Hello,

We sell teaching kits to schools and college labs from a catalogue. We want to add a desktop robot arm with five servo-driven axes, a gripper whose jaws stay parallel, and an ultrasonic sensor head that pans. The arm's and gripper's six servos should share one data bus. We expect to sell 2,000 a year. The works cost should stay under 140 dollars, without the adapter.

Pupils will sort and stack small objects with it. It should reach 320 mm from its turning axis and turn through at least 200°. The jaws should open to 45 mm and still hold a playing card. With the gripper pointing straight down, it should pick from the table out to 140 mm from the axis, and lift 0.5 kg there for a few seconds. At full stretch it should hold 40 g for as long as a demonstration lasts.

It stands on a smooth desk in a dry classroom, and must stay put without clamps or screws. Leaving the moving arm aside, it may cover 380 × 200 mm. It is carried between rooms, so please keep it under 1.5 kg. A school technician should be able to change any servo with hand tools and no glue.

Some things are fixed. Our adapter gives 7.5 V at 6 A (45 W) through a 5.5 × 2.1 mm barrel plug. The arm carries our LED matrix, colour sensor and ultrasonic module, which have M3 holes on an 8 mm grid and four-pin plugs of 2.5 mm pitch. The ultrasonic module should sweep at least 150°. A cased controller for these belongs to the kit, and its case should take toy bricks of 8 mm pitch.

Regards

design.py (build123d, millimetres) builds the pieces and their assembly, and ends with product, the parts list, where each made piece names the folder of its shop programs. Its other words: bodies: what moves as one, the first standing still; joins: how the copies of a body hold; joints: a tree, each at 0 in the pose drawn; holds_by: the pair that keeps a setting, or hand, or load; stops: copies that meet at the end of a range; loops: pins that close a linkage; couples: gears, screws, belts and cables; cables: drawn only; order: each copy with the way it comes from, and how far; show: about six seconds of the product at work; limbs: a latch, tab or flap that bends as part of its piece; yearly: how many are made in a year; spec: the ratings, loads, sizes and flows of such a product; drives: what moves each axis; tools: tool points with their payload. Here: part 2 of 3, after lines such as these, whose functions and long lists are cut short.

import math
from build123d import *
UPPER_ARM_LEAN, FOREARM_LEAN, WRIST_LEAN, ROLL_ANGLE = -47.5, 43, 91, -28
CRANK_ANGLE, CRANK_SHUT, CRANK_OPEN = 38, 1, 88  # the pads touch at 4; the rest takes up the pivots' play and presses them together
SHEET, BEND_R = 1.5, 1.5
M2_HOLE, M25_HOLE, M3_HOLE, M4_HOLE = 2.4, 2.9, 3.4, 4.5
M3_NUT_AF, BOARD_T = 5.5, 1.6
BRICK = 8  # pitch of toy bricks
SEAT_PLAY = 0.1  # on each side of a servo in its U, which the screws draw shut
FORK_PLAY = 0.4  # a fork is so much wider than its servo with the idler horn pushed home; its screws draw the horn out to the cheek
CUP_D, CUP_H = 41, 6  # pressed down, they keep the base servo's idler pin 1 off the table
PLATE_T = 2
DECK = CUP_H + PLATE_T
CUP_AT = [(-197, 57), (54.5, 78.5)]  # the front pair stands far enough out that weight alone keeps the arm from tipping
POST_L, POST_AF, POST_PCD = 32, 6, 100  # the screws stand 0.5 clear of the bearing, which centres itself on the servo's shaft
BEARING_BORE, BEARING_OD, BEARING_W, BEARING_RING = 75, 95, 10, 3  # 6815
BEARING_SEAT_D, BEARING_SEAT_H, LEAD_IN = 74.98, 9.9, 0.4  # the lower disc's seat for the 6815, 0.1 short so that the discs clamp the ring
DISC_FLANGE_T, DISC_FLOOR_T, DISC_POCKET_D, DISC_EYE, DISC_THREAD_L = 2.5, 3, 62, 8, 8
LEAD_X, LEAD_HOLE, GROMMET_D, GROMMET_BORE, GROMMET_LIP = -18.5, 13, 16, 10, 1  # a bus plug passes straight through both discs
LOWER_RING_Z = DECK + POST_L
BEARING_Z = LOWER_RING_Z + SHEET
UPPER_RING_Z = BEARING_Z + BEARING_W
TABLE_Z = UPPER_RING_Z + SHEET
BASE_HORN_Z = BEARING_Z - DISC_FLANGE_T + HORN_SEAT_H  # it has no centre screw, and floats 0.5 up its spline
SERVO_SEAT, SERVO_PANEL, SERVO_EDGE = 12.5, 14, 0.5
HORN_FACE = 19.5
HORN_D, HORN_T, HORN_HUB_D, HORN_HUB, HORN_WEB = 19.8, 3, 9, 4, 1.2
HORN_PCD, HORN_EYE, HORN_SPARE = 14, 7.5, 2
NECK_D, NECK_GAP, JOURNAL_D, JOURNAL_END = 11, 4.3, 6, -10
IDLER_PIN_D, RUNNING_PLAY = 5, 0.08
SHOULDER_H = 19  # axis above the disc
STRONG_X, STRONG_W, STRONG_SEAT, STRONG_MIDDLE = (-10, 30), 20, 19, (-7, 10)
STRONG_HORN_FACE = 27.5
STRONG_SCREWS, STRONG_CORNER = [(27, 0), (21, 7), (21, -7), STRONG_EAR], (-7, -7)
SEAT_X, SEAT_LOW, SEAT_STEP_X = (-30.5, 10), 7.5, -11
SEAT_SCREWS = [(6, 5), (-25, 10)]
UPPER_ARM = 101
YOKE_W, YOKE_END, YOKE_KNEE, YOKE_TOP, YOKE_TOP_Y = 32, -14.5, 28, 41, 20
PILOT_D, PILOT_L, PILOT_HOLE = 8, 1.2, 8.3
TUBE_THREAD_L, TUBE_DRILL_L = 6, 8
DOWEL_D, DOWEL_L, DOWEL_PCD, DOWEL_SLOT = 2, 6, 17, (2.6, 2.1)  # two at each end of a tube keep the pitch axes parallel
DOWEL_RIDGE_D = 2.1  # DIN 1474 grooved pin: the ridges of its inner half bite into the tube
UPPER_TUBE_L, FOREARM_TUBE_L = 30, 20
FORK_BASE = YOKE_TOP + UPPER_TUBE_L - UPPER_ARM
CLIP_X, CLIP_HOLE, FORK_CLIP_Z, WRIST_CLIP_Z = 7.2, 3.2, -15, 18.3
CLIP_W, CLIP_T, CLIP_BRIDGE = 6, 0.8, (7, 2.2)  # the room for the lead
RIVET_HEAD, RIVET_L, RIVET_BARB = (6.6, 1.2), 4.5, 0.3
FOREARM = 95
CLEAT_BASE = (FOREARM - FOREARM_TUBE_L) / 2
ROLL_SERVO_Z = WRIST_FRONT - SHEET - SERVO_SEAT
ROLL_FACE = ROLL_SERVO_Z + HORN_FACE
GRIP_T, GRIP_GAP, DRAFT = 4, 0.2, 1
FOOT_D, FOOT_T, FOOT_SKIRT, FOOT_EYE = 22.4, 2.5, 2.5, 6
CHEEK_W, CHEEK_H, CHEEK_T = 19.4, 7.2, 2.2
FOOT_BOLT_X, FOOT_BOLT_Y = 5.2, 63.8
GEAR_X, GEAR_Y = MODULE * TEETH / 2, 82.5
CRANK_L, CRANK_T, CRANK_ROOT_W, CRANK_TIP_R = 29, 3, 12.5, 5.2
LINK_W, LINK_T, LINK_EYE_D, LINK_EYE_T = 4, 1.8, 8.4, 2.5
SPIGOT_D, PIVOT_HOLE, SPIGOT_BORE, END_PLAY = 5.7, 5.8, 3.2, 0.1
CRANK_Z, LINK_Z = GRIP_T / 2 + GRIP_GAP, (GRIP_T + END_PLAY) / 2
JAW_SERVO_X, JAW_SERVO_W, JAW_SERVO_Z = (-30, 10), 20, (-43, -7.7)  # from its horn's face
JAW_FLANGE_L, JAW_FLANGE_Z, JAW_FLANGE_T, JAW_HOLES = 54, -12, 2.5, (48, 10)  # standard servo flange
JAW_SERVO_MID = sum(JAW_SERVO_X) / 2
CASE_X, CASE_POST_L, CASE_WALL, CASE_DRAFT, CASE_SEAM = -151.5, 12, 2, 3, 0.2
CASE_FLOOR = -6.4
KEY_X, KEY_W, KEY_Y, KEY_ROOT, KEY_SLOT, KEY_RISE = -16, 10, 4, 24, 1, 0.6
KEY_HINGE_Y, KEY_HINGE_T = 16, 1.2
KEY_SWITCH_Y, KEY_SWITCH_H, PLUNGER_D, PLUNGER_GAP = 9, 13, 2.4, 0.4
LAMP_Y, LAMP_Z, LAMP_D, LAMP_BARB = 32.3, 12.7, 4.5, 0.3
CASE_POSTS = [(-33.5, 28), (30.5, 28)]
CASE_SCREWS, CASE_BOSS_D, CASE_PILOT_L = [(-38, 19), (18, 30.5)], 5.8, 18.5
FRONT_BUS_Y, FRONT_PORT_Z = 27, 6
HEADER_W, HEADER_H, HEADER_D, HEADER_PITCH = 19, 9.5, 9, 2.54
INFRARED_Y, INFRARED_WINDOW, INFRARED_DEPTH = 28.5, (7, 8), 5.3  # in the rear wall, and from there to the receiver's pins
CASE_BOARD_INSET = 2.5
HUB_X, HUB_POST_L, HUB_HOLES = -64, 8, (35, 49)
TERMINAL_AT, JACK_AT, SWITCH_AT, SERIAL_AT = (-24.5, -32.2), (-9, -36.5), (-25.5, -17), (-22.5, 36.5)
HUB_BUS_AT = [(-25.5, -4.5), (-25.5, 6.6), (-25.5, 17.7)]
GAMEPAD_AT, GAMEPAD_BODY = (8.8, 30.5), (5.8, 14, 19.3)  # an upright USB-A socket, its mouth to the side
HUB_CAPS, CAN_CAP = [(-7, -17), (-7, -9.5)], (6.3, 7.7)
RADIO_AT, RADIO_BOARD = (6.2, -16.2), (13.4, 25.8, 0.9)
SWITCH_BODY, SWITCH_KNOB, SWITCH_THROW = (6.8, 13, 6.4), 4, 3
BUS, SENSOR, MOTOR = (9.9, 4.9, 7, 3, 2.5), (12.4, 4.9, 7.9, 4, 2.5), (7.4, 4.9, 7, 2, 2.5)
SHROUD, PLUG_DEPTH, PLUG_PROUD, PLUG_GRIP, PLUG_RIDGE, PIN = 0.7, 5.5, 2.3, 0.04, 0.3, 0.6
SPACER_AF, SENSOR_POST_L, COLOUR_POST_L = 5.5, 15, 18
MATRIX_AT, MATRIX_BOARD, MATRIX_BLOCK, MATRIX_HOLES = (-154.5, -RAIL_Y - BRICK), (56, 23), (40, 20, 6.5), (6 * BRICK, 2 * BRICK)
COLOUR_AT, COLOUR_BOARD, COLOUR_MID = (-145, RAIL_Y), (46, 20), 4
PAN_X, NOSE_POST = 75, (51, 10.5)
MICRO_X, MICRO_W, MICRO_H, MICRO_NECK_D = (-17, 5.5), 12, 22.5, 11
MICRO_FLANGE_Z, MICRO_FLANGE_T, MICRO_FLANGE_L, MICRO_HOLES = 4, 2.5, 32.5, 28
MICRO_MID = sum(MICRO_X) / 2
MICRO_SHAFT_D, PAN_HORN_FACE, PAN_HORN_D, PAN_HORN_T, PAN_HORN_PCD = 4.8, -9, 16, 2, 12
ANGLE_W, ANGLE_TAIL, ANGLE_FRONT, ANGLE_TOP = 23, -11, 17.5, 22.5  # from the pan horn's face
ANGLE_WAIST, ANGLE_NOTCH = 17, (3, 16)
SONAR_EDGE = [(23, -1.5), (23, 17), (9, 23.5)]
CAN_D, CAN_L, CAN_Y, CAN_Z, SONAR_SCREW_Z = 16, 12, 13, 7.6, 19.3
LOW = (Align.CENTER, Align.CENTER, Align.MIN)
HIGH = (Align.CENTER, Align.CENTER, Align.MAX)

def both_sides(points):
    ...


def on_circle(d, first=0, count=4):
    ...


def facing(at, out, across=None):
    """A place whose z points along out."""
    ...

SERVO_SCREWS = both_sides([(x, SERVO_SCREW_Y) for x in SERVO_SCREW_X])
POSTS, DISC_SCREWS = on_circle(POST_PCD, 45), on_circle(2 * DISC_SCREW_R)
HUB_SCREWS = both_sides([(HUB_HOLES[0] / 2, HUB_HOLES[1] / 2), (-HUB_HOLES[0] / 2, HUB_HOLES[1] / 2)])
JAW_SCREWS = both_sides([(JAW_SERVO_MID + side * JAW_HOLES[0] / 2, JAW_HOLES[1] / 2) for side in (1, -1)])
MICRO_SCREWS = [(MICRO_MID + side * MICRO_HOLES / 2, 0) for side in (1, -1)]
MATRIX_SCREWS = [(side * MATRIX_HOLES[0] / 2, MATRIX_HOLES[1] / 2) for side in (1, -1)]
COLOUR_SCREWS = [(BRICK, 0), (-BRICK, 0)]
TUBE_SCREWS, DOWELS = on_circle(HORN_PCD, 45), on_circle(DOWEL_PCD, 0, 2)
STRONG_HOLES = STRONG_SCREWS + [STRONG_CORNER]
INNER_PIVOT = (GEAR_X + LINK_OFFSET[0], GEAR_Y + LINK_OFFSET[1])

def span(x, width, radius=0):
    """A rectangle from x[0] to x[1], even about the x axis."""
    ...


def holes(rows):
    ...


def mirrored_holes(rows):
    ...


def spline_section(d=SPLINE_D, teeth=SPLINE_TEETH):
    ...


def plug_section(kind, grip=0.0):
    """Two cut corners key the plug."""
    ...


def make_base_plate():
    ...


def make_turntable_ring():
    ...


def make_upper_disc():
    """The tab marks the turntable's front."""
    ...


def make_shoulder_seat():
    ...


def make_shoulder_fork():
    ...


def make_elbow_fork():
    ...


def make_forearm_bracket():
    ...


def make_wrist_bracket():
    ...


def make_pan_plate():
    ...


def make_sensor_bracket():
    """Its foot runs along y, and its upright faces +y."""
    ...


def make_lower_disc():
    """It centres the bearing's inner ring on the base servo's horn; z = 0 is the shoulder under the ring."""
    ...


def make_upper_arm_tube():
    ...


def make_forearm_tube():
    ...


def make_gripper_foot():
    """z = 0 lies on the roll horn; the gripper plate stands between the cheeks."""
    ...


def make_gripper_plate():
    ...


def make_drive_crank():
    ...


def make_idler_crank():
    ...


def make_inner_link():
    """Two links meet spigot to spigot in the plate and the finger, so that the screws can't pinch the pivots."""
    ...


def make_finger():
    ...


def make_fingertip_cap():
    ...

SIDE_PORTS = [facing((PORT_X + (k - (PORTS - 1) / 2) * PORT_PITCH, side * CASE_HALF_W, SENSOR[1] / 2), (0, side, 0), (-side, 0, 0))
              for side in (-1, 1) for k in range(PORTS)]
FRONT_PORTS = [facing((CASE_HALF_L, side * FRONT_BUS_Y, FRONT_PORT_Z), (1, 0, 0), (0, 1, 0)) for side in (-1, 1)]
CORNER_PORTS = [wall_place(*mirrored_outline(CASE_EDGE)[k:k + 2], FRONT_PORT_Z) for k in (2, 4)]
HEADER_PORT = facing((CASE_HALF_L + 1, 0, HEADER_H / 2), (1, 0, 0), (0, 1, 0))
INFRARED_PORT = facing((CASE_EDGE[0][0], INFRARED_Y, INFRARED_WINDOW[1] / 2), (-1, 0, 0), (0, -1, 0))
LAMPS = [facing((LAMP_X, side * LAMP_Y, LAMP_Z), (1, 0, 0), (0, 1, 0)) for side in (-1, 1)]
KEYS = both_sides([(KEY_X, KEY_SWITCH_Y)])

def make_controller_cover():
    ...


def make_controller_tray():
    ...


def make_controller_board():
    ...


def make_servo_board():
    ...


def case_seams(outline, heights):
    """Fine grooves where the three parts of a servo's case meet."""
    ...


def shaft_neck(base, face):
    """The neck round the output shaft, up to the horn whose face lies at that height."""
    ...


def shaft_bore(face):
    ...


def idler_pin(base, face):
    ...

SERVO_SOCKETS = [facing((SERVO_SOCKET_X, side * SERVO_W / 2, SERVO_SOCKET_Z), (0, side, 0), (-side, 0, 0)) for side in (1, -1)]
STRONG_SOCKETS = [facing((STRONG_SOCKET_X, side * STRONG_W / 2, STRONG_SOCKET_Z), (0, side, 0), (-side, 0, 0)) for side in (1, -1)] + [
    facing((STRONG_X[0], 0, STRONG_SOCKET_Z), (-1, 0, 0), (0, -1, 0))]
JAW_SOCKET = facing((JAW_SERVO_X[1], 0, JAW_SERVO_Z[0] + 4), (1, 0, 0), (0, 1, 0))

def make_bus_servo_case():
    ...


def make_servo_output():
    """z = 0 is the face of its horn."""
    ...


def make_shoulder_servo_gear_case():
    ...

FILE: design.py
def make_shoulder_servo_middle_case():
    with BuildPart() as part:
        extrude(Plane.XY.offset(STRONG_MIDDLE[0]) * span(STRONG_X, STRONG_W, 1), STRONG_MIDDLE[1] - STRONG_MIDDLE[0])
    return part.part


def make_shoulder_servo_rear_case():
    with BuildPart() as part:
        extrude(Plane.XY.offset(-STRONG_SEAT) * span(STRONG_X, STRONG_W, 1), STRONG_SEAT + STRONG_MIDDLE[0])
        chamfer(part.edges().group_by(Axis.Z)[0], SERVO_EDGE)
        add(idler_pin(STRONG_SEAT, STRONG_HORN_FACE))
        extrude(Plane.XY.offset(-STRONG_SEAT) * holes([(*p, 2) for p in STRONG_HOLES]), 6, mode=Mode.SUBTRACT)
        extrude(Plane.XY.offset(-STRONG_HORN_FACE) * holes([(0, 0, 3)]), 7, mode=Mode.SUBTRACT)
        with Locations(*STRONG_SOCKETS):
            Box(*BUS[:3], align=HIGH, mode=Mode.SUBTRACT)
    return part.part


def make_gripper_servo_case():
    """z = 0 is the face of its horn."""
    bottom, top = JAW_SERVO_Z
    outline = span(JAW_SERVO_X, JAW_SERVO_W, 1.5)
    with BuildPart() as part:
        extrude(Plane.XY.offset(bottom) * outline, top - bottom)
        add(case_seams(outline, (bottom + 7, JAW_FLANGE_Z - 6)), mode=Mode.SUBTRACT)
        with BuildSketch(Plane.XY.offset(JAW_FLANGE_Z)):
            add(span((JAW_SERVO_MID - JAW_FLANGE_L / 2, JAW_SERVO_MID + JAW_FLANGE_L / 2), JAW_SERVO_W - 2, 1.5))
            add(holes([(*p, M3_HOLE) for p in JAW_SCREWS]), mode=Mode.SUBTRACT)
        extrude(amount=-JAW_FLANGE_T)
        add(shaft_neck(top, 0))
        add(shaft_bore(0), mode=Mode.SUBTRACT)
        extrude(Plane(JAW_SOCKET) * plug_section(BUS), -PLUG_DEPTH, mode=Mode.SUBTRACT)
    return part.part


def horn(bore):
    with BuildPart() as part:
        Cylinder(HORN_D / 2, HORN_T, align=HIGH)
        chamfer(part.edges().group_by(Axis.Z)[-1], 0.4)
        Cylinder(HORN_HUB_D / 2, HORN_HUB, align=HIGH)
        extrude(holes([(0, 0, bore)] + [(*p, 2.5) for p in on_circle(HORN_PCD)]), -HORN_HUB, mode=Mode.SUBTRACT)
    return part.part


def make_drive_horn():
    with BuildPart() as part:
        add(horn(SPIGOT_BORE))
        extrude(Plane.XY.offset(-HORN_WEB) * spline_section(), -HORN_HUB, mode=Mode.SUBTRACT)
    return part.part


def make_idler_horn():
    """The recess lets it turn and float under the head of its screw."""
    with BuildPart() as part:
        add(horn(IDLER_PIN_D + RUNNING_PLAY))
        Hole(HORN_EYE / 2, FORK_PLAY)
    return part.part


def make_pan_servo_case():
    """It hangs shaft down; z = 0 is the top of the pan plate."""
    outline = span(MICRO_X, MICRO_W, 0.6)
    with BuildPart() as part:
        extrude(Plane.XY.offset(0.2) * outline, MICRO_H - 0.2)
        add(case_seams(outline, (MICRO_H - 4,)), mode=Mode.SUBTRACT)
        with BuildSketch(Plane.XY.offset(MICRO_FLANGE_Z)):
            add(span((MICRO_MID - MICRO_FLANGE_L / 2, MICRO_MID + MICRO_FLANGE_L / 2), MICRO_W - 0.4, 0.6))
            add(holes([(*p, 2.2) for p in MICRO_SCREWS]), mode=Mode.SUBTRACT)
        extrude(amount=MICRO_FLANGE_T)
        Cylinder(MICRO_NECK_D / 2, 2 * MICRO_FLANGE_Z)
        Cylinder((MICRO_SHAFT_D + RUNNING_PLAY) / 2, 2 * MICRO_FLANGE_Z, mode=Mode.SUBTRACT)
    return part.part


def make_pan_servo_output():
    with BuildPart() as part:
        Cylinder(MICRO_SHAFT_D / 2, 2 * MICRO_FLANGE_Z)
        extrude(Plane.XY.offset(-MICRO_FLANGE_Z) * spline_section(MICRO_SHAFT_D, 20), PAN_HORN_FACE + HORN_WEB + MICRO_FLANGE_Z)
        extrude(Plane.XY.offset(PAN_HORN_FACE) * holes([(0, 0, 2)]), 7.5, mode=Mode.SUBTRACT)
    return part.part


def make_pan_horn():
    with BuildPart() as part:
        Cylinder(PAN_HORN_D / 2, PAN_HORN_T, align=LOW)
        Cylinder(3.6, -PAN_HORN_FACE - NECK_GAP, align=LOW)
        extrude(holes([(0, 0, 2.2)] + [(*p, 2) for p in on_circle(PAN_HORN_PCD, 90, 2)]), PAN_HORN_T, mode=Mode.SUBTRACT)
        extrude(Plane.XY.offset(HORN_WEB) * spline_section(MICRO_SHAFT_D, 20), HORN_HUB, mode=Mode.SUBTRACT)
    return part.part


# ======== Bought: bearing, cups and fasteners

def make_bearing_outer_ring():
    """With its two shields."""
    with BuildPart() as part:
        Cylinder(BEARING_OD / 2, BEARING_W, align=LOW)
        chamfer(part.edges().filter_by(GeomType.CIRCLE), 0.5)
        Cylinder(BEARING_OD / 2 - BEARING_RING, BEARING_W, align=LOW, mode=Mode.SUBTRACT)
        with Locations((0, 0, BEARING_W / 2)):
            Cylinder(BEARING_OD / 2 - BEARING_RING, BEARING_W - 1)
            Cylinder(BEARING_BORE / 2 + BEARING_RING + RUNNING_PLAY / 2, BEARING_W, mode=Mode.SUBTRACT)
    return part.part


def make_bearing_inner_ring():
    with BuildPart() as part:
        Cylinder(BEARING_BORE / 2 + BEARING_RING, BEARING_W, align=LOW)
        Cylinder(BEARING_BORE / 2, BEARING_W, align=LOW, mode=Mode.SUBTRACT)
        chamfer(part.edges().filter_by(GeomType.CIRCLE).group_by(SortBy.RADIUS)[0], 0.5)
    return part.part


def make_suction_cup():
    """As pressed onto the table."""
    rim = CUP_D / 2
    with BuildPart() as part:
        with BuildSketch(Plane.XZ):
            with BuildLine():
                Polyline((rim, 0.6), (rim, 0), (rim - 3, 0), (0, 1), (0, CUP_H - 1.5), (4.5, CUP_H - 1.5), (4.5, CUP_H), (6.5, CUP_H), (7, CUP_H - 0.8))
                RadiusArc((7, CUP_H - 0.8), (rim, 0.6), 45)
            make_face()
        revolve(axis=Axis.Z)
    return part.part


def make_lead_grommet():
    """z = 0 is the underside of its panel."""
    panel = DISC_FLOOR_T
    with BuildPart() as part:
        with Locations((0, 0, panel / 2)):
            Cylinder(GROMMET_D / 2, panel + 2 * GROMMET_LIP)
            fillet(part.edges().filter_by(GeomType.CIRCLE), 0.6)
            Cylinder(GROMMET_D / 2, panel, mode=Mode.SUBTRACT)
            Cylinder(LEAD_HOLE / 2, panel)
            Hole(GROMMET_BORE / 2)
    return part.part


def make_cable_clip():
    """A strap that bridges a lead; z = 0 lies on the cheek."""
    half, height, end = CLIP_BRIDGE[0] / 2, CLIP_BRIDGE[1], CLIP_X + CLIP_W / 2
    with BuildPart() as part:
        with BuildSketch(Plane.XZ):
            Polygon((half, 0), (end, 0), (end, CLIP_T), (half + CLIP_T, CLIP_T), (half, height + CLIP_T), (0, height + CLIP_T), (0, height), (half - 0.6, height), align=None)
            mirror(about=Plane.YZ)
        extrude(amount=CLIP_W / 2, both=True)
        fillet(part.edges().filter_by(Axis.Z), 2.5)
        extrude(holes(mirrored_holes([(CLIP_X, 0, CLIP_HOLE)])), CLIP_T, mode=Mode.SUBTRACT)
    return part.part


def make_snap_rivet():
    """Its slit shank snaps in behind the clip; z = 0 is the underside of its head."""
    r, catch, (across, high) = CLIP_HOLE / 2, -SHEET - CLIP_T, RIVET_HEAD
    with BuildPart() as part:
        with BuildSketch(Plane.XZ):
            Polygon((0, high), (0, 0), (r - 0.6, 0), (r - 0.6, -RIVET_L), (r - 0.2, -RIVET_L), (r + RIVET_BARB, catch), (r - 0.03, catch),
                    (r - 0.03, 0), (across / 2, 0), (across / 2, high), align=None)
        revolve(axis=Axis.Z)
        fillet(part.edges().group_by(Axis.Z)[-1], 0.9)
        with PolarLocations(0, 2, 45, 180):
            Box(across, 0.8, RIVET_L, align=HIGH, mode=Mode.SUBTRACT)
    return part.part


def make_tube_dowel():
    with BuildPart() as part:
        Cone(DOWEL_D / 2, DOWEL_RIDGE_D / 2, DOWEL_L / 2, align=LOW)
        Cylinder(DOWEL_D / 2, DOWEL_L, align=LOW)
        ends = part.edges().filter_by(GeomType.CIRCLE).sort_by(Axis.Z)
        chamfer([ends[0], ends[-1]], 0.2)
    return part.part


def make_cup_stud():
    with BuildPart() as part:
        Cylinder(4.5, 1.5, align=HIGH)
        Cylinder(2, PLATE_T + 4, align=LOW)
    return part.part


PAN_HEADS = {2: (4, 1.6), 2.5: (5, 2.1), 2.9: (5.6, 2.4), 3: (5.6, 2.4), 4: (8, 3.1)}  # ISO 7045


def pan_screw(d, length, head=None, point=0.12):
    across, high = head or PAN_HEADS[d]
    with BuildPart() as part:
        with BuildSketch(Plane.XZ):
            with BuildLine():
                Polyline((0.29 * across, high), (0, high), (0, -length), (d * (0.5 - point), -length), (d / 2, point * d - length),
                         (d / 2, 0), (across / 2, 0), (across / 2, 0.4 * high))
                RadiusArc((across / 2, 0.4 * high), (0.29 * across, high), -0.75 * high)
            make_face()
        revolve(axis=Axis.Z)
        with BuildSketch(Plane.XY.offset(high)):
            Rectangle(0.52 * across, 0.14 * across)
            Rectangle(0.14 * across, 0.52 * across)
        extrude(amount=-0.6 * high, mode=Mode.SUBTRACT)
    return part.part


def hexagon(af, length, bore):
    with BuildPart() as part:
        with BuildSketch():
            RegularPolygon(af / 2, 6, major_radius=False)
            Circle(bore / 2, mode=Mode.SUBTRACT)
        extrude(amount=length)
    return part.part


def nylon_insert_nut(d, af, height):
    with BuildPart() as part:
        add(hexagon(af, 0.8 * d, d))
        extrude(holes([(0, 0, af - 0.3)]), height)
        fillet(part.edges().group_by(Axis.Z)[-1], 0.2 * d)
        Hole(d / 2)
    return part.part


def make_dome_nut():
    with BuildPart() as part:
        add(hexagon(7, 3.2, 4))
        Cylinder(3.3, 8, align=LOW)
        fillet(part.edges().group_by(Axis.Z)[-1], 3.1)
        Cylinder(2, 4.8, align=LOW, mode=Mode.SUBTRACT)
    return part.part


def sleeve(d, length, bore):
    with BuildPart() as part:
        Cylinder(d / 2, length, align=LOW)
        Hole(bore / 2)
    return part.part


# ======== Bought: connectors, switches and sensor modules

def socket(kind, stand=0.0):
    """Its mouth is z = 0 and faces +z; a stand under it reaches down to the board."""
    width, height, depth, pins, pitch = kind
    with BuildPart() as part:
        Box(width, height, depth, align=HIGH)
        extrude(plug_section(kind), -PLUG_DEPTH, mode=Mode.SUBTRACT)
        with Locations((0, 0, -PLUG_DEPTH)), GridLocations(pitch, 0, pins, 1):
            Box(PIN, PIN, PLUG_DEPTH - 1, align=LOW)
        if stand:
            with Locations((0, -height / 2, -depth)):
                Box(width, stand, depth - CASE_BOARD_INSET, align=(Align.CENTER, Align.MAX, Align.MIN))
    return part.part


def plug(kind):
    """A fingernail draws it out by the ridges at its back."""
    with BuildPart() as part:
        extrude(Plane.XY.offset(PLUG_PROUD) * plug_section(kind, PLUG_GRIP), -PLUG_DEPTH - PLUG_PROUD)
        chamfer(part.edges().group_by(Axis.Z)[0], 0.3)
        extrude(Plane.XY.offset(PLUG_PROUD) * plug_section(kind, 2 * PLUG_RIDGE), -0.8)
        with Locations((0, 0, -PLUG_DEPTH)), GridLocations(kind[4], 0, kind[3], 1):
            Box(PIN, PIN, PLUG_DEPTH - 0.5, align=LOW, mode=Mode.SUBTRACT)
    return part.part


def make_servo_header():
    """Six three-pin ports for plain servos, in one shroud."""
    with BuildPart() as part:
        Box(HEADER_W, HEADER_H, HEADER_D, align=HIGH)
        Box(6 * HEADER_PITCH, 3 * HEADER_PITCH, PLUG_DEPTH, align=HIGH, mode=Mode.SUBTRACT)
        with Locations((0, 0, -PLUG_DEPTH)), GridLocations(HEADER_PITCH, HEADER_PITCH, 6, 3):
            Box(PIN, PIN, PLUG_DEPTH - 0.3, align=LOW)
    return part.part


def make_pan_plug():
    with BuildPart() as part:
        with Locations((0, 0, -PLUG_DEPTH)):
            Box(HEADER_PITCH, 3 * HEADER_PITCH + PLUG_GRIP, 10, align=LOW)
            with GridLocations(0, HEADER_PITCH, 1, 3):
                Box(PIN, PIN, PLUG_DEPTH, align=LOW, mode=Mode.SUBTRACT)
    return part.part


def make_gamepad_socket():
    """USB-A: a 12.5 x 5.12 mouth with its tongue; the mouth is z = 0 and faces +z."""
    with BuildPart() as part:
        Box(*GAMEPAD_BODY, align=HIGH)
        fillet(part.edges().filter_by(Axis.Z), 0.5)
        Box(5.12, 12.5, 9, align=HIGH, mode=Mode.SUBTRACT)
        with Locations((1, 0, -9)):
            Box(1.84, 11.1, 8.4, align=LOW)
    return part.part


def make_infrared_receiver():
    """It looks along +z from its pins; y = 0 is the middle of its window."""
    with BuildPart() as part:
        with Locations((0, -INFRARED_WINDOW[1] / 2, 0)):
            Box(5, 7, 2.8, align=(Align.CENTER, Align.MIN, Align.CENTER))
        Cylinder(2, 3.4, align=LOW)
        fillet(part.edges().group_by(Axis.Z)[-1], 1.8)
    return part.part


def make_key_switch():
    with BuildPart() as part:
        Box(6, 6, 3.6, align=LOW)
        Cylinder(1.7, KEY_SWITCH_H, align=LOW)
    return part.part


def make_lamp_lens():
    """Its slit skirt snaps in behind the wall; z = 0 is the wall's outside."""
    r, catch, end = LAMP_D / 2, -CASE_WALL - 0.15, -CASE_WALL - 1.5
    with BuildPart() as part:
        with BuildSketch(Plane.XZ):
            Polygon((0, 0.75), (0, 0), (r - 0.6, 0), (r - 0.6, end), (r - 0.15, end), (r + LAMP_BARB, catch), (r - 0.03, catch),
                    (r - 0.03, 0.15), (r + 0.5, 0.15), (LAMP_D / 3, 0.75), align=None)
        revolve(axis=Axis.Z)
        with PolarLocations(0, 2, 45, 180):
            Box(2 * LAMP_D, 1, -end, align=HIGH, mode=Mode.SUBTRACT)
    return part.part


def make_screw_terminal():
    """Two poles at 5 mm; the wires enter from -y."""
    with BuildPart() as part:
        with BuildSketch(Plane.YZ):
            Polygon((-3.8, 0), (3.8, 0), (3.8, 7), (2.4, 10), (-2.6, 10), (-3.8, 7.5), align=None)
        extrude(amount=5.2, both=True)
        with Locations((0, 0, 10)), GridLocations(5, 0, 2, 1):
            Hole(1.8, 2)
        with Locations((0, -3.8, 3.6)), GridLocations(5, 0, 2, 1):
            Box(3, 8, 4.4, mode=Mode.SUBTRACT)
    return part.part


def make_power_jack():
    """For a 5.5 x 2.1 barrel plug, which enters from -y."""
    with BuildPart() as part:
        Box(9, 3.5, 11, align=(Align.CENTER, Align.MIN, Align.MIN))
        with BuildSketch(Plane.XZ):
            Rectangle(8.6, 6.5, align=(Align.CENTER, Align.MIN))
            with Locations((0, 6.5)):
                Circle(4.3)
        extrude(amount=-14.2)
        with BuildSketch(Plane.XZ), Locations((0, 6.5)):
            Circle(3.1)
            Circle(1, mode=Mode.SUBTRACT)
        extrude(amount=-10, mode=Mode.SUBTRACT)
    return part.part

def make_storage_capacitor():
    d, height = CAN_CAP
    with BuildPart() as part:
        Cylinder(d / 2, height, align=LOW)
        fillet(part.edges().group_by(Axis.Z)[-1], 0.4)
        Box(d + 0.3, d + 0.3, 1, align=LOW)
    return part.part


def make_radio_board():
    """Its antenna lies at the -y end."""
    with BuildPart() as part:
        Box(*RADIO_BOARD, align=LOW)
    return part.part


def make_radio_chip():
    with BuildPart() as part:
        Box(7, 7, 1, align=LOW)
    return part.part


def make_power_switch_case():
    with BuildPart() as part:
        Box(*SWITCH_BODY, align=LOW)
        with Locations((0, 0, SWITCH_BODY[2])):
            Box(SWITCH_KNOB + 0.1, SWITCH_KNOB + SWITCH_THROW, 4, align=HIGH, mode=Mode.SUBTRACT)
    return part.part


def make_power_switch_slider():
    with BuildPart() as part:
        Box(SWITCH_KNOB, SWITCH_KNOB, 8)
        chamfer(part.edges().group_by(Axis.Z)[-1], 0.4)
    return part.part


def make_dot_matrix_board():
    with BuildPart() as part:
        with BuildSketch():
            RectangleRounded(*MATRIX_BOARD, 2.5)
            with GridLocations(*MATRIX_HOLES, 2, 2):
                Circle(M3_HOLE / 2, mode=Mode.SUBTRACT)
        extrude(amount=BOARD_T)
    return part.part


def make_dot_matrix_block():
    with BuildPart() as part:
        Box(*MATRIX_BLOCK, align=LOW)
        with Locations((0, 0, MATRIX_BLOCK[2])), GridLocations(MATRIX_BLOCK[0] / 16, MATRIX_BLOCK[1] / 8, 16, 8):
            Hole(0.8, 0.3)
        with Locations(*both_sides([(0, MATRIX_BLOCK[1] / 2)])):
            Box(0.2, 0.6, MATRIX_BLOCK[2], align=LOW, mode=Mode.SUBTRACT)
    return part.part


def make_colour_sensor_board():
    with BuildPart() as part:
        with BuildSketch():
            with Locations((COLOUR_MID, 0)):
                RectangleRounded(*COLOUR_BOARD, 1.5)
            add(holes([(*p, M3_HOLE) for p in COLOUR_SCREWS]), mode=Mode.SUBTRACT)
        extrude(amount=BOARD_T)
    return part.part


def make_colour_sensor_chip():
    with BuildPart() as part:
        Box(3, 4.5, 1.4, align=LOW)
    return part.part


def make_colour_sensor_lamp():
    with BuildPart() as part:
        Box(1.6, 2.8, 0.9, align=LOW)
    return part.part


def make_ultrasonic_board():
    """Its back is x = 0; heights count from the pan horn's face."""
    with BuildPart() as part:
        with BuildSketch(Plane.YZ) as sketch:
            Polygon(*SONAR_EDGE, *[(-y, z) for y, z in SONAR_EDGE[::-1]], align=None)
            fillet(sketch.vertices(), 2.5)
            add(holes([(k * BRICK, SONAR_SCREW_Z, M3_HOLE) for k in (-1, 0, 1)]), mode=Mode.SUBTRACT)
        extrude(amount=BOARD_T)
    return part.part


def make_ultrasonic_transducer():
    with BuildPart() as part:
        Cylinder(CAN_D / 2, CAN_L, align=LOW)
        fillet(part.edges().group_by(Axis.Z)[-1], 0.5)
        with Locations((0, 0, CAN_L)):
            Hole(CAN_D / 2 - 1.4, 2)
    return part.part


def make_ultrasonic_screen():
    with BuildPart() as part:
        Cylinder(CAN_D / 2 - 1.4, 1, align=LOW)
    return part.part


def make_ultrasonic_crystal():
    with BuildPart() as part:
        with BuildSketch():
            SlotOverall(10, 3.8)
        extrude(amount=3.2)
    return part.part


# ======== Where the pieces stand

WORLD, PLATE_TOP, TABLE = Location(), Pos(0, 0, DECK), Pos(0, 0, TABLE_Z)
UP, DOWN, NEAR, FAR = (0, 0, 1), (0, 0, -1), (0, -1, 0), (0, 1, 0)
FLIP = Rot(180, 0, 0)
ARM = Pos(0, 0, TABLE_Z + SHOULDER_H) * Rot(0, UPPER_ARM_LEAN, 0)
FORK = ARM * Pos(0, 0, UPPER_ARM)
FORE = FORK * Rot(0, FOREARM_LEAN - UPPER_ARM_LEAN, 0)
FORE_END = FORE * Pos(0, 0, FOREARM) * Rot(0, 180, 0)
WRIST = FORE * Pos(0, 0, FOREARM) * Rot(0, WRIST_LEAN - FOREARM_LEAN, 0)
FOOT = WRIST * Pos(0, 0, ROLL_FACE) * Rot(0, 0, ROLL_ANGLE)
PALM = WRIST * Rot(0, 0, ROLL_ANGLE) * Rot(90, 0, 0)
CASE = Pos(CASE_X, 0, DECK + CASE_POST_L - CASE_FLOOR)
HUB = Pos(HUB_X, 0, DECK + HUB_POST_L)
HUB_TOP = HUB * Pos(0, 0, BOARD_T)
MATRIX = Pos(*MATRIX_AT, DECK + SENSOR_POST_L)
COLOUR = Pos(*COLOUR_AT, DECK + COLOUR_POST_L)
PAN = Pos(PAN_X, 0, DECK + SENSOR_POST_L + PLATE_T)
HEAD = PAN * Pos(0, 0, PAN_HORN_FACE)
SONAR = HEAD * Pos(ANGLE_FRONT, 0, 0)

BASE_SERVO = Pos(0, 0, DECK + SERVO_SEAT)
SHOULDER_SERVO = facing(ARM.position, NEAR, (-1, 0, 0))
ELBOW_SERVO, WRIST_SERVO = (frame * facing((0, 0, 0), NEAR, UP) for frame in (FORE, FORE_END))
ROLL_SERVO = WRIST * Pos(0, 0, ROLL_SERVO_Z)
JAW_SERVO = PALM * Pos(GEAR_X, GEAR_Y, CRANK_Z)

SWING = (CRANK_L * math.sin(math.radians(CRANK_ANGLE)), CRANK_L * math.cos(math.radians(CRANK_ANGLE)))
CRANKS = [PALM * Pos(side * GEAR_X, GEAR_Y, CRANK_Z) * Rot(0, 0, 90 - side * CRANK_ANGLE) for side in (1, -1)]
LINKS = [PALM * Pos(side * INNER_PIVOT[0], INNER_PIVOT[1]) * Rot(0, 0, 90 - side * CRANK_ANGLE) for side in (1, -1)]
FINGERS = [PALM * Rot(0, turn, 0) * Pos(GEAR_X + SWING[0], GEAR_Y + SWING[1]) for turn in (0, 180)]
LINK_PIVOTS = [link * Pos(x, 0, 0) for link in LINKS for x in (0, CRANK_L)]
CRANK_PIVOTS = [c * Pos(CRANK_L, 0, CRANK_T) for c in CRANKS]
CRANK_GRIP = CRANK_T + CRANK_Z + LINK_Z
WASHER_T = 0.5

# Horn faces, z outward: base, shoulder, elbow, wrist, roll, gripper
PITCH_AXES = [(ARM, STRONG_HORN_FACE), (FORK, HORN_FACE), (WRIST, HORN_FACE)]
BASE_SHAFT = BASE_SERVO * Pos(0, 0, HORN_FACE)
DRIVE_HORNS = [Pos(0, 0, BASE_HORN_Z)] + [frame * facing((0, -y, 0), NEAR, UP) for frame, y in PITCH_AXES] + [FOOT, CRANKS[0]]
IDLER_HORNS = [frame * facing((0, y, 0), FAR, UP) for frame, y in PITCH_AXES]
TUBE_ENDS = [ARM * Pos(0, 0, YOKE_TOP - SHEET) * FLIP, FORK * Pos(0, 0, FORK_BASE + SHEET)] + [
    frame * Pos(0, 0, CLEAT_BASE - SHEET) * FLIP for frame in (FORE, FORE_END)]
# The clips lie inside the idler cheeks of the elbow fork and the wrist bracket, z inward
CLIPS = [frame * facing((0, HORN_FACE, z), NEAR, (1, 0, 0)) for frame, z in ((FORK, FORK_CLIP_Z), (WRIST, WRIST_CLIP_Z))]


def on(frame, points, z=0.0, turn=WORLD):
    return [frame * Pos(x, y, z) * turn for x, y in points]


def on_both_faces(frame, points, z):
    """Screws that go into a servo from its drive side, then those from its idler side."""
    return on(frame, points, z) + on(frame, points, -z, FLIP)


def feet(frame, points):
    return [(place.position.X, place.position.Y) for place in on(frame, points)]


CASE_FEET, HUB_FEET, PAN_FEET = feet(CASE, both_sides(CASE_POSTS)), feet(HUB, HUB_SCREWS), both_sides([NOSE_POST])
MATRIX_FEET, COLOUR_FEET = feet(MATRIX, MATRIX_SCREWS), feet(COLOUR, COLOUR_SCREWS)
HUB_SOCKETS = [HUB_TOP * facing((x, y, BUS[2]), UP, FAR) for x, y in HUB_BUS_AT]
SERIAL_SOCKET = HUB_TOP * facing((*SERIAL_AT, SENSOR[1] / 2), FAR, (-1, 0, 0))
GAMEPAD_SOCKET = HUB_TOP * facing((*GAMEPAD_AT, GAMEPAD_BODY[1] / 2), FAR, (-1, 0, 0))
MATRIX_SOCKET = MATRIX * facing((0, 0, -SENSOR[1] / 2), FAR, (1, 0, 0))
COLOUR_SOCKET = COLOUR * facing((COLOUR_MID - COLOUR_BOARD[0] / 2 - 1, 0, BOARD_T + SENSOR[1] / 2), (-1, 0, 0), NEAR)
SONAR_SOCKET = SONAR * facing((-SENSOR[1] / 2, ANGLE_WAIST / 2 + 0.3 + SENSOR[2], sum(ANGLE_NOTCH) / 2), FAR, DOWN)
PAN_PLUG = CASE * HEADER_PORT * Pos(HEADER_PITCH / 2, 0, 0)

# Each plug: its place, its body and its socket
BUS_PLUGS = [
    (HUB_SOCKETS[0], "base", "Bus socket-1"), (BASE_SERVO * SERVO_SOCKETS[1], "base", "Bus servo case-1"),
    (BASE_SERVO * SERVO_SOCKETS[0], "base", "Bus servo case-1"), (SHOULDER_SERVO * STRONG_SOCKETS[2], "turntable", "Shoulder servo socket-3"),
    (HUB_SOCKETS[1], "base", "Bus socket-2"), (ELBOW_SERVO * SERVO_SOCKETS[0], "forearm", "Bus servo case-2"),
    (ELBOW_SERVO * SERVO_SOCKETS[1], "forearm", "Bus servo case-2"), (WRIST_SERVO * SERVO_SOCKETS[0], "forearm", "Bus servo case-3"),
    (WRIST_SERVO * SERVO_SOCKETS[1], "forearm", "Bus servo case-3"), (ROLL_SERVO * SERVO_SOCKETS[0], "wrist", "Bus servo case-4"),
    (ROLL_SERVO * SERVO_SOCKETS[1], "wrist", "Bus servo case-4"), (JAW_SERVO * JAW_SOCKET, "hand", "Gripper servo case-1"),
    (HUB_SOCKETS[2], "base", "Bus socket-3"), (CASE * FRONT_PORTS[1], "base", "Raised bus socket-2")]
SENSOR_PLUGS = [
    (SERIAL_SOCKET, "base", "Sensor socket-11"), (CASE * SIDE_PORTS[9], "base", "Sensor socket-10"),
    (SONAR_SOCKET, "sensor head", "Ultrasonic socket-1"), (CASE * SIDE_PORTS[8], "base", "Sensor socket-9"),
    (COLOUR_SOCKET, "base", "Colour sensor socket-1"), (CASE * SIDE_PORTS[5], "base", "Sensor socket-6"),
    (MATRIX_SOCKET, "base", "Dot matrix socket-1"), (CASE * SIDE_PORTS[3], "base", "Sensor socket-4")]

if __name__ == "__main__":
    m2x4, m2x6, m2x12, m25x5, m25x6 = pan_screw(2, 4), pan_screw(2, 6), pan_screw(2, 12), pan_screw(2.5, 5), pan_screw(2.5, 6)
    m3x5, m3x6, m3x8, m3x12, m3x14 = (pan_screw(3, length) for length in (5, 6, 8, 12, 14))
    m4x8, m4x20, disc_screw, tapping = pan_screw(4, 8), pan_screw(4, 20), pan_screw(4, 8, head=(7, 2.6)), pan_screw(2.9, 13, point=0.4)
    ring, servo, output, bracket = make_turntable_ring(), make_bus_servo_case(), make_servo_output(), make_forearm_bracket()
    drive_horn, idler_horn, link, finger, cap = make_drive_horn(), make_idler_horn(), make_inner_link(), make_finger(), make_fingertip_cap()
    cup, stud, dome_nut, lock_nut = make_suction_cup(), make_cup_stud(), make_dome_nut(), nylon_insert_nut(3, M3_NUT_AF, 4)
    grommet, dowel, clip, rivet = make_lead_grommet(), make_tube_dowel(), make_cable_clip(), make_snap_rivet()
    brass_post, m3_nut, m2_nut = hexagon(POST_AF, POST_L, 4), hexagon(M3_NUT_AF, 2.4, 3), nylon_insert_nut(2, 4, 2.8)
    spacer = {length: hexagon(SPACER_AF, length, 3) for length in (HUB_POST_L, CASE_POST_L, SENSOR_POST_L, COLOUR_POST_L)}
    washer, pan_spacer = sleeve(7, WASHER_T, 3.2), sleeve(4, MICRO_FLANGE_Z, 2.2)
    capacitor, lamp = make_storage_capacitor(), make_colour_sensor_lamp()
    bus_socket, sensor_socket, bus_plug, sensor_plug = socket(BUS), socket(SENSOR), plug(BUS), plug(SENSOR)
    raised_socket, motor_socket = (socket(kind, FRONT_PORT_Z - kind[1] / 2) for kind in (BUS, MOTOR))
    key_switch, lens = make_key_switch(), make_lamp_lens()
    can, screen = make_ultrasonic_transducer(), make_ultrasonic_screen()
    cups, colour_x = both_sides(CUP_AT), COLOUR_MID + COLOUR_BOARD[0] / 2 - 5
    cans = [SONAR * facing((BOARD_T, side * CAN_Y, CAN_Z), (1, 0, 0)) for side in (1, -1)]
    sonar_screws = [SONAR * facing((BOARD_T, side * BRICK, SONAR_SCREW_Z), (1, 0, 0), FAR) for side in (1, -1)]
    foot_bolts, cheek = [(side * FOOT_BOLT_X, FOOT_BOLT_Y) for side in (1, -1)], GRIP_T / 2 + 0.05 + CHEEK_T
    idler_pivot = CRANKS[1] * Pos(0, 0, -CRANK_Z - LINK_Z) * FLIP
    pivot_ends = [p * Pos(0, 0, -CRANK_GRIP) * FLIP for p in CRANK_PIVOTS] + [idler_pivot]
    assembly = Compound(children=[
        Pos(0, 0, CUP_H) * make_base_plate(),  # Base plate-1
        *[p * cup for p in on(WORLD, cups)],  # Suction cup
        *[p * stud for p in on(WORLD, cups, CUP_H)],  # Cup stud
        *[p * dome_nut for p in on(WORLD, cups, DECK)],  # Dome nut
        *[p * brass_post for p in on(WORLD, POSTS, DECK)],  # Turntable post
        *[p * m4x8 for p in on(WORLD, POSTS, CUP_H, FLIP)],  # Post screw, thread lock
        *[Pos(0, 0, z) * ring for z in (LOWER_RING_Z, UPPER_RING_Z)],  # Turntable ring
        *[p * m4x20 for p in on(WORLD, POSTS, TABLE_Z)],  # Ring screw, thread lock
        Pos(0, 0, BEARING_Z) * make_bearing_outer_ring(),  # Bearing outer ring-1
        Pos(0, 0, BEARING_Z) * make_bearing_inner_ring(),  # Bearing inner ring-1
        Pos(0, 0, BEARING_Z) * make_lower_disc(),  # Lower disc-1
        Pos(0, 0, UPPER_RING_Z) * make_upper_disc(),  # Upper disc-1
        *[p * disc_screw for p in on(WORLD, DISC_SCREWS, TABLE_Z)],  # Disc screw, thread lock
        Pos(0, 0, TABLE_Z) * make_shoulder_seat(),  # Shoulder seat-1
        *[p * m3x6 for p in on(WORLD, both_sides(SEAT_SCREWS), TABLE_Z + SHEET)],  # Seat screw, thread lock
        *[p * m3_nut for p in on(WORLD, both_sides(SEAT_SCREWS), UPPER_RING_Z, FLIP)],  # Seat nut
        *[Pos(LEAD_X, 0, z) * grommet for z in (BEARING_Z - DISC_FLANGE_T, UPPER_RING_Z)],  # Lead grommet
        *[p * servo for p in (BASE_SERVO, ELBOW_SERVO, WRIST_SERVO, ROLL_SERVO)],  # Bus servo case
        *[p * output for p in [BASE_SHAFT] + DRIVE_HORNS[2:5]],  # Bus servo output
        SHOULDER_SERVO * make_shoulder_servo_gear_case(),  # Shoulder servo gear case-1
        SHOULDER_SERVO * make_shoulder_servo_middle_case(),  # Shoulder servo middle case-1
        SHOULDER_SERVO * make_shoulder_servo_rear_case(),  # Shoulder servo rear case-1
        *[SHOULDER_SERVO * p * bus_socket for p in STRONG_SOCKETS],  # Shoulder servo socket
        DRIVE_HORNS[1] * output,  # Shoulder servo output-1
        JAW_SERVO * make_gripper_servo_case(),  # Gripper servo case-1
        DRIVE_HORNS[5] * output,  # Gripper servo output-1
        *[p * m2x6 for p in on(BASE_SERVO, SERVO_SCREWS, -SERVO_SEAT - PLATE_T, FLIP)],  # Servo screw
        *[p * m2x6 for p in on_both_faces(SHOULDER_SERVO, STRONG_SCREWS, STRONG_SEAT + SEAT_PLAY + SHEET)],  # Servo screw
        *[p * m2x6 for s in (ELBOW_SERVO, WRIST_SERVO) for p in on_both_faces(s, SERVO_SCREWS[2:], SERVO_SEAT + SEAT_PLAY + SHEET)],  # Servo screw
        *[p * m2x6 for p in on(ROLL_SERVO, SERVO_SCREWS, SERVO_SEAT + SHEET)],  # Servo screw
        *[p * m2x4 for p in on_both_faces(SHOULDER_SERVO, [STRONG_CORNER], STRONG_SEAT)],  # Servo corner screw
        *[p * m2x4 for s in (ELBOW_SERVO, WRIST_SERVO) for p in on_both_faces(s, SERVO_SCREWS[:2], SERVO_SEAT)],  # Servo corner screw
        *[p * drive_horn for p in DRIVE_HORNS],  # Drive horn
        *[p * m3x6 for p in DRIVE_HORNS[1:]],  # Spline screw, thread lock
        *[p * idler_horn for p in IDLER_HORNS],  # Idler horn
        *[p * m3x6 for p in IDLER_HORNS],  # Idler screw
        *[p * m25x5 for face in DRIVE_HORNS[:4] + IDLER_HORNS for p in on(face, on_circle(HORN_PCD), SHEET)],  # Horn screw, thread lock
        *[p * m25x6 for p in on(FOOT, on_circle(HORN_PCD, 90, 2), FOOT_T) + on(CRANKS[0], on_circle(HORN_PCD, 0, 2), CRANK_T)],  # Gripper horn screw, thread lock
        ARM * make_shoulder_fork(),  # Shoulder fork-1
        ARM * Pos(0, 0, YOKE_TOP) * make_upper_arm_tube(),  # Upper arm tube-1
        FORK * make_elbow_fork(),  # Elbow fork-1
        *[p * bracket for p in (FORE, FORE_END)],  # Forearm bracket
        FORE * Pos(0, 0, CLEAT_BASE) * make_forearm_tube(),  # Forearm tube-1
        *[p * m25x6 for end in TUBE_ENDS for p in on(end, TUBE_SCREWS)],  # Tube screw, thread lock
        *[p * dowel for end in TUBE_ENDS for p in on(end, DOWELS, PILOT_L - SHEET - DOWEL_L)],  # Tube dowel
        WRIST * make_wrist_bracket(),  # Wrist bracket-1
        *[p * clip for p in CLIPS],  # Cable clip
        *[p * rivet for place in CLIPS for p in on(place, [(CLIP_X, 0), (-CLIP_X, 0)], -SHEET, FLIP)],  # Clip rivet
        FOOT * make_gripper_foot(),  # Gripper foot-1
        PALM * make_gripper_plate(),  # Gripper plate-1
        *[p * m3x12 for p in on(PALM, foot_bolts, cheek)],  # Foot screw, thread lock
        *[p * m3_nut for p in on(PALM, foot_bolts, -cheek, FLIP)],  # Foot nut
        *[p * tapping for p in on(JAW_SERVO, JAW_SCREWS, JAW_FLANGE_Z - JAW_FLANGE_T, FLIP)],  # Flange screw
        CRANKS[0] * make_drive_crank(),  # Drive crank-1
        CRANKS[1] * make_idler_crank(),  # Idler crank-1
        *[p * turn * Pos(0, 0, LINK_Z) * link for p in LINKS for turn in (WORLD, FLIP)],  # Inner link
        *[p * finger for p in FINGERS],  # Finger
        *[p * cap for p in FINGERS],  # Fingertip cap
        *[p * Pos(0, 0, LINK_Z + LINK_EYE_T) * m3x14 for p in LINK_PIVOTS],  # Link screw
        *[p * FLIP * Pos(0, 0, LINK_Z + LINK_EYE_T) * lock_nut for p in LINK_PIVOTS],  # Lock nut
        *[p * m3x12 for p in CRANK_PIVOTS + [idler_pivot * Pos(0, 0, WASHER_T)]],  # Crank screw
        *[p * washer for p in pivot_ends],  # Pivot washer
        *[p * lock_nut for p in [end * Pos(0, 0, WASHER_T) for end in pivot_ends[:2]] + [CRANKS[1] * Pos(0, 0, CRANK_T)]],  # Lock nut
        *[p * spacer[CASE_POST_L] for p in on(WORLD, CASE_FEET, DECK)],  # Controller post
        *[p * spacer[HUB_POST_L] for p in on(WORLD, HUB_FEET, DECK)],  # Board post
        *[p * spacer[SENSOR_POST_L] for p in on(WORLD, MATRIX_FEET + PAN_FEET, DECK)],  # Sensor post
        *[p * spacer[COLOUR_POST_L] for p in on(WORLD, COLOUR_FEET, DECK)],  # Colour sensor post
        *[p * m3x6 for p in on(WORLD, CASE_FEET + HUB_FEET, CUP_H, FLIP)],  # Deck screw
        *[p * m3x8 for p in on(WORLD, MATRIX_FEET + COLOUR_FEET + PAN_FEET, CUP_H, FLIP)],  # Sensor post screw
        CASE * make_controller_tray(),  # Controller tray-1
        *[p * m3x6 for p in on(CASE, both_sides(CASE_POSTS), CASE_FLOOR + CASE_WALL)],  # Tray screw
        CASE * Pos(0, 0, -BOARD_T) * make_controller_board(),  # Controller board-1
        *[p * sensor_socket for p in [CASE * port for port in SIDE_PORTS] + [SERIAL_SOCKET]],  # Sensor socket
        *[CASE * p * raised_socket for p in FRONT_PORTS],  # Raised bus socket
        *[CASE * p * motor_socket for p in CORNER_PORTS],  # Motor socket
        CASE * HEADER_PORT * make_servo_header(),  # Servo header-1
        *[p * key_switch for p in on(CASE, KEYS)],  # Key switch
        CASE * INFRARED_PORT * Pos(0, 0, -INFRARED_DEPTH) * make_infrared_receiver(),  # Infrared receiver-1
        CASE * make_controller_cover(),  # Controller cover-1
        *[CASE * p * lens for p in LAMPS],  # Lamp lens
        *[p * tapping for p in on(CASE, both_sides(CASE_SCREWS), CASE_FLOOR, FLIP)],  # Case screw
        HUB * make_servo_board(),  # Servo board-1
        *[p * m3x5 for p in on(HUB_TOP, HUB_SCREWS)],  # Board screw
        HUB_TOP * Pos(*TERMINAL_AT) * make_screw_terminal(),  # Screw terminal-1
        HUB_TOP * Pos(*JACK_AT) * make_power_jack(),  # Power jack-1
        HUB_TOP * Pos(*SWITCH_AT) * make_power_switch_case(),  # Power switch case-1
        HUB_TOP * Pos(*SWITCH_AT) * Pos(0, -SWITCH_THROW / 2, SWITCH_BODY[2]) * make_power_switch_slider(),  # Power switch slider-1
        *[p * bus_socket for p in HUB_SOCKETS],  # Bus socket
        GAMEPAD_SOCKET * make_gamepad_socket(),  # Gamepad socket-1
        *[p * capacitor for p in on(HUB_TOP, HUB_CAPS)],  # Storage capacitor
        HUB_TOP * Pos(*RADIO_AT) * make_radio_board(),  # Radio board-1
        HUB_TOP * Pos(*RADIO_AT) * Pos(0, 6, RADIO_BOARD[2]) * make_radio_chip(),  # Radio chip-1
        MATRIX * make_dot_matrix_board(),  # Dot matrix board-1
        MATRIX * Pos(0, 0, BOARD_T) * make_dot_matrix_block(),  # Dot matrix block-1
        MATRIX_SOCKET * sensor_socket,  # Dot matrix socket-1
        COLOUR * make_colour_sensor_board(),  # Colour sensor board-1
        COLOUR * Pos(colour_x, 0, BOARD_T) * make_colour_sensor_chip(),  # Colour sensor chip-1
        *[p * lamp for p in on(COLOUR, both_sides([(colour_x - 4, 3)]), BOARD_T)],  # Colour sensor lamp
        COLOUR_SOCKET * sensor_socket,  # Colour sensor socket-1
        *[p * m3x8 for p in on(MATRIX, MATRIX_SCREWS, BOARD_T) + on(COLOUR, COLOUR_SCREWS, BOARD_T)],  # Module screw
        PAN * make_pan_plate(),  # Pan plate-1
        *[p * m3x8 for p in on(WORLD, PAN_FEET, PAN.position.Z)],  # Pan plate screw
        *[p * pan_spacer for p in on(PAN, MICRO_SCREWS)],  # Pan spacer
        PAN * make_pan_servo_case(),  # Pan servo case-1
        PAN * make_pan_servo_output(),  # Pan servo output-1
        *[p * m2x12 for p in on(PAN, MICRO_SCREWS, MICRO_FLANGE_Z + MICRO_FLANGE_T)],  # Pan servo screw
        *[p * Rot(0, 0, 90) * m2_nut for p in on(PAN, MICRO_SCREWS, -PLATE_T, FLIP)],  # Pan servo nut
        HEAD * make_pan_horn(),  # Pan horn-1
        HEAD * FLIP * m2x6,  # Pan spline screw, thread lock-1
        *[p * m2x4 for p in on(HEAD, on_circle(PAN_HORN_PCD, 90, 2), -SHEET, FLIP)],  # Pan horn screw, thread lock
        HEAD * Rot(0, 0, -90) * make_sensor_bracket(),  # Sensor bracket-1
        SONAR * make_ultrasonic_board(),  # Ultrasonic board-1
        *[p * can for p in cans],  # Ultrasonic transducer
        *[p * Pos(0, 0, CAN_L - 2) * screen for p in cans],  # Ultrasonic screen
        SONAR * facing((BOARD_T, 0, 1), (1, 0, 0), FAR) * make_ultrasonic_crystal(),  # Ultrasonic crystal-1
        SONAR_SOCKET * sensor_socket,  # Ultrasonic socket-1
        *[p * m3x6 for p in sonar_screws],  # Ultrasonic screw, thread lock
        *[p * Pos(0, 0, -BOARD_T - SHEET) * FLIP * m3_nut for p in sonar_screws],  # Ultrasonic nut
        *[place * bus_plug for place, _, _ in BUS_PLUGS],  # Bus plug
        *[place * sensor_plug for place, _, _ in SENSOR_PLUGS],  # Sensor plug
        PAN_PLUG * make_pan_plug(),  # Pan servo plug-1
    ])


# ======== The product

def n(name, first=1, last=None):
    """The names of copies first to last."""
    return [f"{name}-{k}" for k in range(first, (last or first) + 1)]


def locked(name, first=1, last=None):
    """Screws into metal on what turns or shakes come with a dry locking patch."""
    return n(f"{name}, thread lock", first, last)


def point(frame, at=(0, 0, 0)):
    return [round(v, 4) for v in (frame * Pos(*at)).position]


def way(frame, along=UP):
    return [round(v, 6) for v in ((frame * Pos(*along)).position - frame.position).normalized()]


def made(folder, material, finish, **more):
    return {"folder": folder, "material": material, "finish": finish, **more}


def bought(name, finish, grams=None, **more):
    return {"bought": name, "finish": finish, **({"grams": grams} if grams else {}), **more}


PITCHES = {2: 0.4, 2.5: 0.45, 3: 0.5, 4: 0.7}


def tapped(d, points, z0, z1, male=False):
    return [{"male": male, "d": d, "pitch": PITCHES[d], "from": [x, y, z0], "to": [x, y, z1]} for x, y in points]


def tube_threads(length):
    return tapped(2.5, TUBE_SCREWS, 0, TUBE_THREAD_L) + tapped(2.5, TUBE_SCREWS, length, length - TUBE_THREAD_L)


def nylon_post(length):
    return bought(f"nylon hexagon spacer M3 x {length}, female-female", WHITE, material="PA6", threads=tapped(3, CENTRE, 0, length))


def put(names, frame=WORLD, along=UP, travel=15):
    return {"put": names, "from": way(frame, along), "travel": travel}


def hinge(name, on, moves, frame, axis, limits=None, at=(0, 0, 0)):
    return {"name": name, "type": "hinge", "on": on, "moves": moves, "at": point(frame, at), "axis": way(frame, axis),
            **({"range": limits} if limits else {})}


def about(middle, travel, forward=None):
    return [-travel - middle, (forward or travel) - middle]


def via(body, frame, at, along):
    return [body, point(frame, at), way(frame, along)]

def lead(start, end, *between, d=1.8, finish="black rubber"):
    """A lead from the back of one plug to the back of another."""
    tail = (0, 0, PLUG_PROUD)
    return {"d": d, "finish": finish, "through": [via(start[1], start[0], tail, UP), *between, via(end[1], end[0], tail, DOWN)]}


def through_turntable(y, out_y):
    """A lead's way up through both grommets, and forward under the shoulder servo."""
    return [via("turntable", WORLD, (LEAD_X, y, BEARING_Z - 5), UP), via("turntable", TABLE, (LEAD_X - 1, y, 0), UP),
            via("turntable", TABLE, (LEAD_X + 8, out_y / 2, 6), (1, out_y / 20, 0)), via("turntable", TABLE, (SEAT_X[1], out_y, 6), (1, 0, 0))]


def pan_core(row, colour, d=1.1):
    """One of the three cores of the pan servo's ribbon: ground, supply or signal."""
    servo, plate = PAN * Pos(0, 0, MICRO_H - 3 + row * d), PLATE_TOP * Pos(0, 0, row * d)
    return {"d": d, "finish": f"{colour} plastic", "through": [
        via("base", servo, (MICRO_X[1], 0, 0), (1, 0, 0)), via("base", servo, (MICRO_X[1] + 5, 6, 0.5), FAR), via("base", servo, (-2, 11, -1), (-1, 0, -0.4)),
        via("base", plate, (55, 11.5, 28), (-1, 0.1, -0.3)), via("base", plate, (28, 19, 21), (-1, 0.15, 0)), via("base", plate, (-26, 20, 22), (-1, -0.3, 0)),
        via("base", plate, (-62, 5, 22), (-1, -0.3, 0)), via("base", PAN_PLUG, (0, row * HEADER_PITCH, 10 - PLUG_DEPTH), DOWN)]}


CENTRE = [(0, 0)]
BLUE, BLACK_METAL, BLACK, WHITE, STEEL, DARK_STEEL = "#00a4f0 anodised aluminium", "#1c1c1e anodised aluminium", "#262628 plastic", "white plastic", "nickel", "blackened steel"
SHEET_ALLOY, BAR_ALLOY, NYLON = "aluminium 5052-H32", "aluminium 6061-T6", "PA6-GF30"
BUS_SERVO = "LX-15D bus servo 7.4 V 1.67 N m, metal gears 310:1, potentiometer"
STRONG_SERVO = "LX-225 bus servo 7.4 V 2.45 N m, metal gears, potentiometer"
GRIPPER_SERVO = "flanged bus servo 7.4 V 0.8 N m with stall protection, metal gears, potentiometer"
MICRO_SERVO = "LFD-01 micro servo 5 V 0.15 N m with stall protection, potentiometer"
BEARING = "thin-section ball bearing 6815-2Z 75 x 95 x 10"
CUP = "suction cup 40 mm with M4 stud"
SWITCH, RADIO = "slide switch SS-12D10, 6 A, with detent", "Bluetooth serial module RN42, 3.3 V"
MATRIX_MODULE, COLOUR_MODULE, SONAR_MODULE = "LED dot matrix module 16 x 8, 5 V 0.5 W", "colour sensor module, I2C, 5 V", "ultrasonic ranging module, I2C, 5 V"
OUTPUT_THREAD = tapped(3, CENTRE, -HORN_WEB, -7.5)
HORN_THREADS = tapped(2.5, on_circle(HORN_PCD), 0, -HORN_T)
SHOULDER_SERVO_PARTS = n("Shoulder servo gear case") + n("Shoulder servo middle case") + n("Shoulder servo rear case") + n("Shoulder servo socket", 1, 3)
SONAR_PARTS = n("Ultrasonic board") + n("Ultrasonic transducer", 1, 2) + n("Ultrasonic screen", 1, 2) + n("Ultrasonic crystal") + n("Ultrasonic socket")
CONTROLLER_PARTS = n("Sensor socket", 1, 10) + n("Raised bus socket", 1, 2) + n("Motor socket", 1, 2) + n("Servo header") + n("Key switch", 1, 2) + n("Infrared receiver")
COLOUR_PARTS = n("Colour sensor chip") + n("Colour sensor lamp", 1, 2) + n("Colour sensor socket")
HUB_PARTS = n("Screw terminal") + n("Power jack") + n("Bus socket", 1, 3) + n("Sensor socket", 11) + n("Gamepad socket") + n("Storage capacitor", 1, 2)
PLUGS = [(f"{name}-{k}", *row) for name, rows in (("Bus plug", BUS_PLUGS), ("Sensor plug", SENSOR_PLUGS), ("Pan servo plug", [(PAN_PLUG, "base", "Servo header-1")]))
         for k, row in enumerate(rows, 1)]
JAW_RANGE = [CRANK_SHUT - CRANK_ANGLE, CRANK_OPEN - CRANK_ANGLE]
KEY_PIVOT_Y, KEY_TIP_Y, KEY_REACH = (KEY_HINGE_Y + KEY_ROOT) / 2, KEY_Y - 0.05, KEY_W / 2 + 0.05
KEY_SWING = round(math.degrees(PLUNGER_GAP / (KEY_PIVOT_Y - KEY_SWITCH_Y + PLUNGER_D / 2)), 1)
ELBOW_BEND, WRIST_BEND = FOREARM_LEAN - UPPER_ARM_LEAN, WRIST_LEAN - FOREARM_LEAN


def plugs_on(body):
    return [name for name, _, carrier, _ in PLUGS if carrier == body]


def horn_screws(k):
    """Pitch joint k (0 is the shoulder): the screws on the drive side, then those on the idler side."""
    frame = PITCH_AXES[k][0]
    return [put(locked("Spline screw", k + 1) + locked("Horn screw", 4 * k + 5, 4 * k + 8), frame, NEAR),
            put(n("Idler screw", k + 1) + locked("Horn screw", 4 * k + 17, 4 * k + 20), frame, FAR)]


def horn_parts(k):
    return (n("Drive horn", k + 2) + locked("Spline screw", k + 1) + n("Idler horn", k + 1)
            + locked("Horn screw", 4 * k + 5, 4 * k + 8) + locked("Horn screw", 4 * k + 17, 4 * k + 20))


product = {
    "name": "Desktop six-servo robot arm with gripper",
    "yearly": 2000,
    "pieces": {
        "Base plate": made("base_plate", SHEET_ALLOY, BLACK_METAL),
        "Turntable ring": made("turntable_ring", SHEET_ALLOY, BLUE),
        "Lower disc": made("lower_disc", BAR_ALLOY, "aluminium", threads=tapped(4, DISC_SCREWS, BEARING_SEAT_H, BEARING_SEAT_H - DISC_THREAD_L)),
        "Upper disc": made("upper_disc", SHEET_ALLOY, BLUE),
        "Shoulder seat": made("shoulder_seat", SHEET_ALLOY, BLUE),
        "Shoulder fork": made("shoulder_fork", SHEET_ALLOY, BLUE),
        "Elbow fork": made("elbow_fork", SHEET_ALLOY, BLUE),
        "Forearm bracket": made("forearm_bracket", SHEET_ALLOY, BLUE),
        "Wrist bracket": made("wrist_bracket", SHEET_ALLOY, BLUE),
        "Pan plate": made("pan_plate", SHEET_ALLOY, BLACK_METAL),
        "Sensor bracket": made("sensor_bracket", SHEET_ALLOY, BLACK_METAL),
        "Upper arm tube": made("upper_arm_tube", BAR_ALLOY, BLACK_METAL, threads=tube_threads(UPPER_TUBE_L)),
        "Forearm tube": made("forearm_tube", BAR_ALLOY, BLACK_METAL, threads=tube_threads(FOREARM_TUBE_L)),
        "Gripper foot": made("gripper_foot", NYLON, BLACK),
        "Gripper plate": made("gripper_plate", NYLON, BLACK),
        "Drive crank": made("drive_crank", NYLON, BLACK),
        "Idler crank": made("idler_crank", NYLON, BLACK),
        "Inner link": made("inner_link", NYLON, BLACK),
        "Finger": made("finger", NYLON, BLACK),
        "Fingertip cap": made("fingertip_cap", "TPE", "black rubber"),
        "Controller cover": made("controller_cover", "ABS", BLACK),
        "Controller tray": made("controller_tray", "ABS", BLACK),
        "Controller board": made("controller_board", "FR4", "black plastic"),
        "Servo board": made("servo_board", "FR4", "black plastic"),
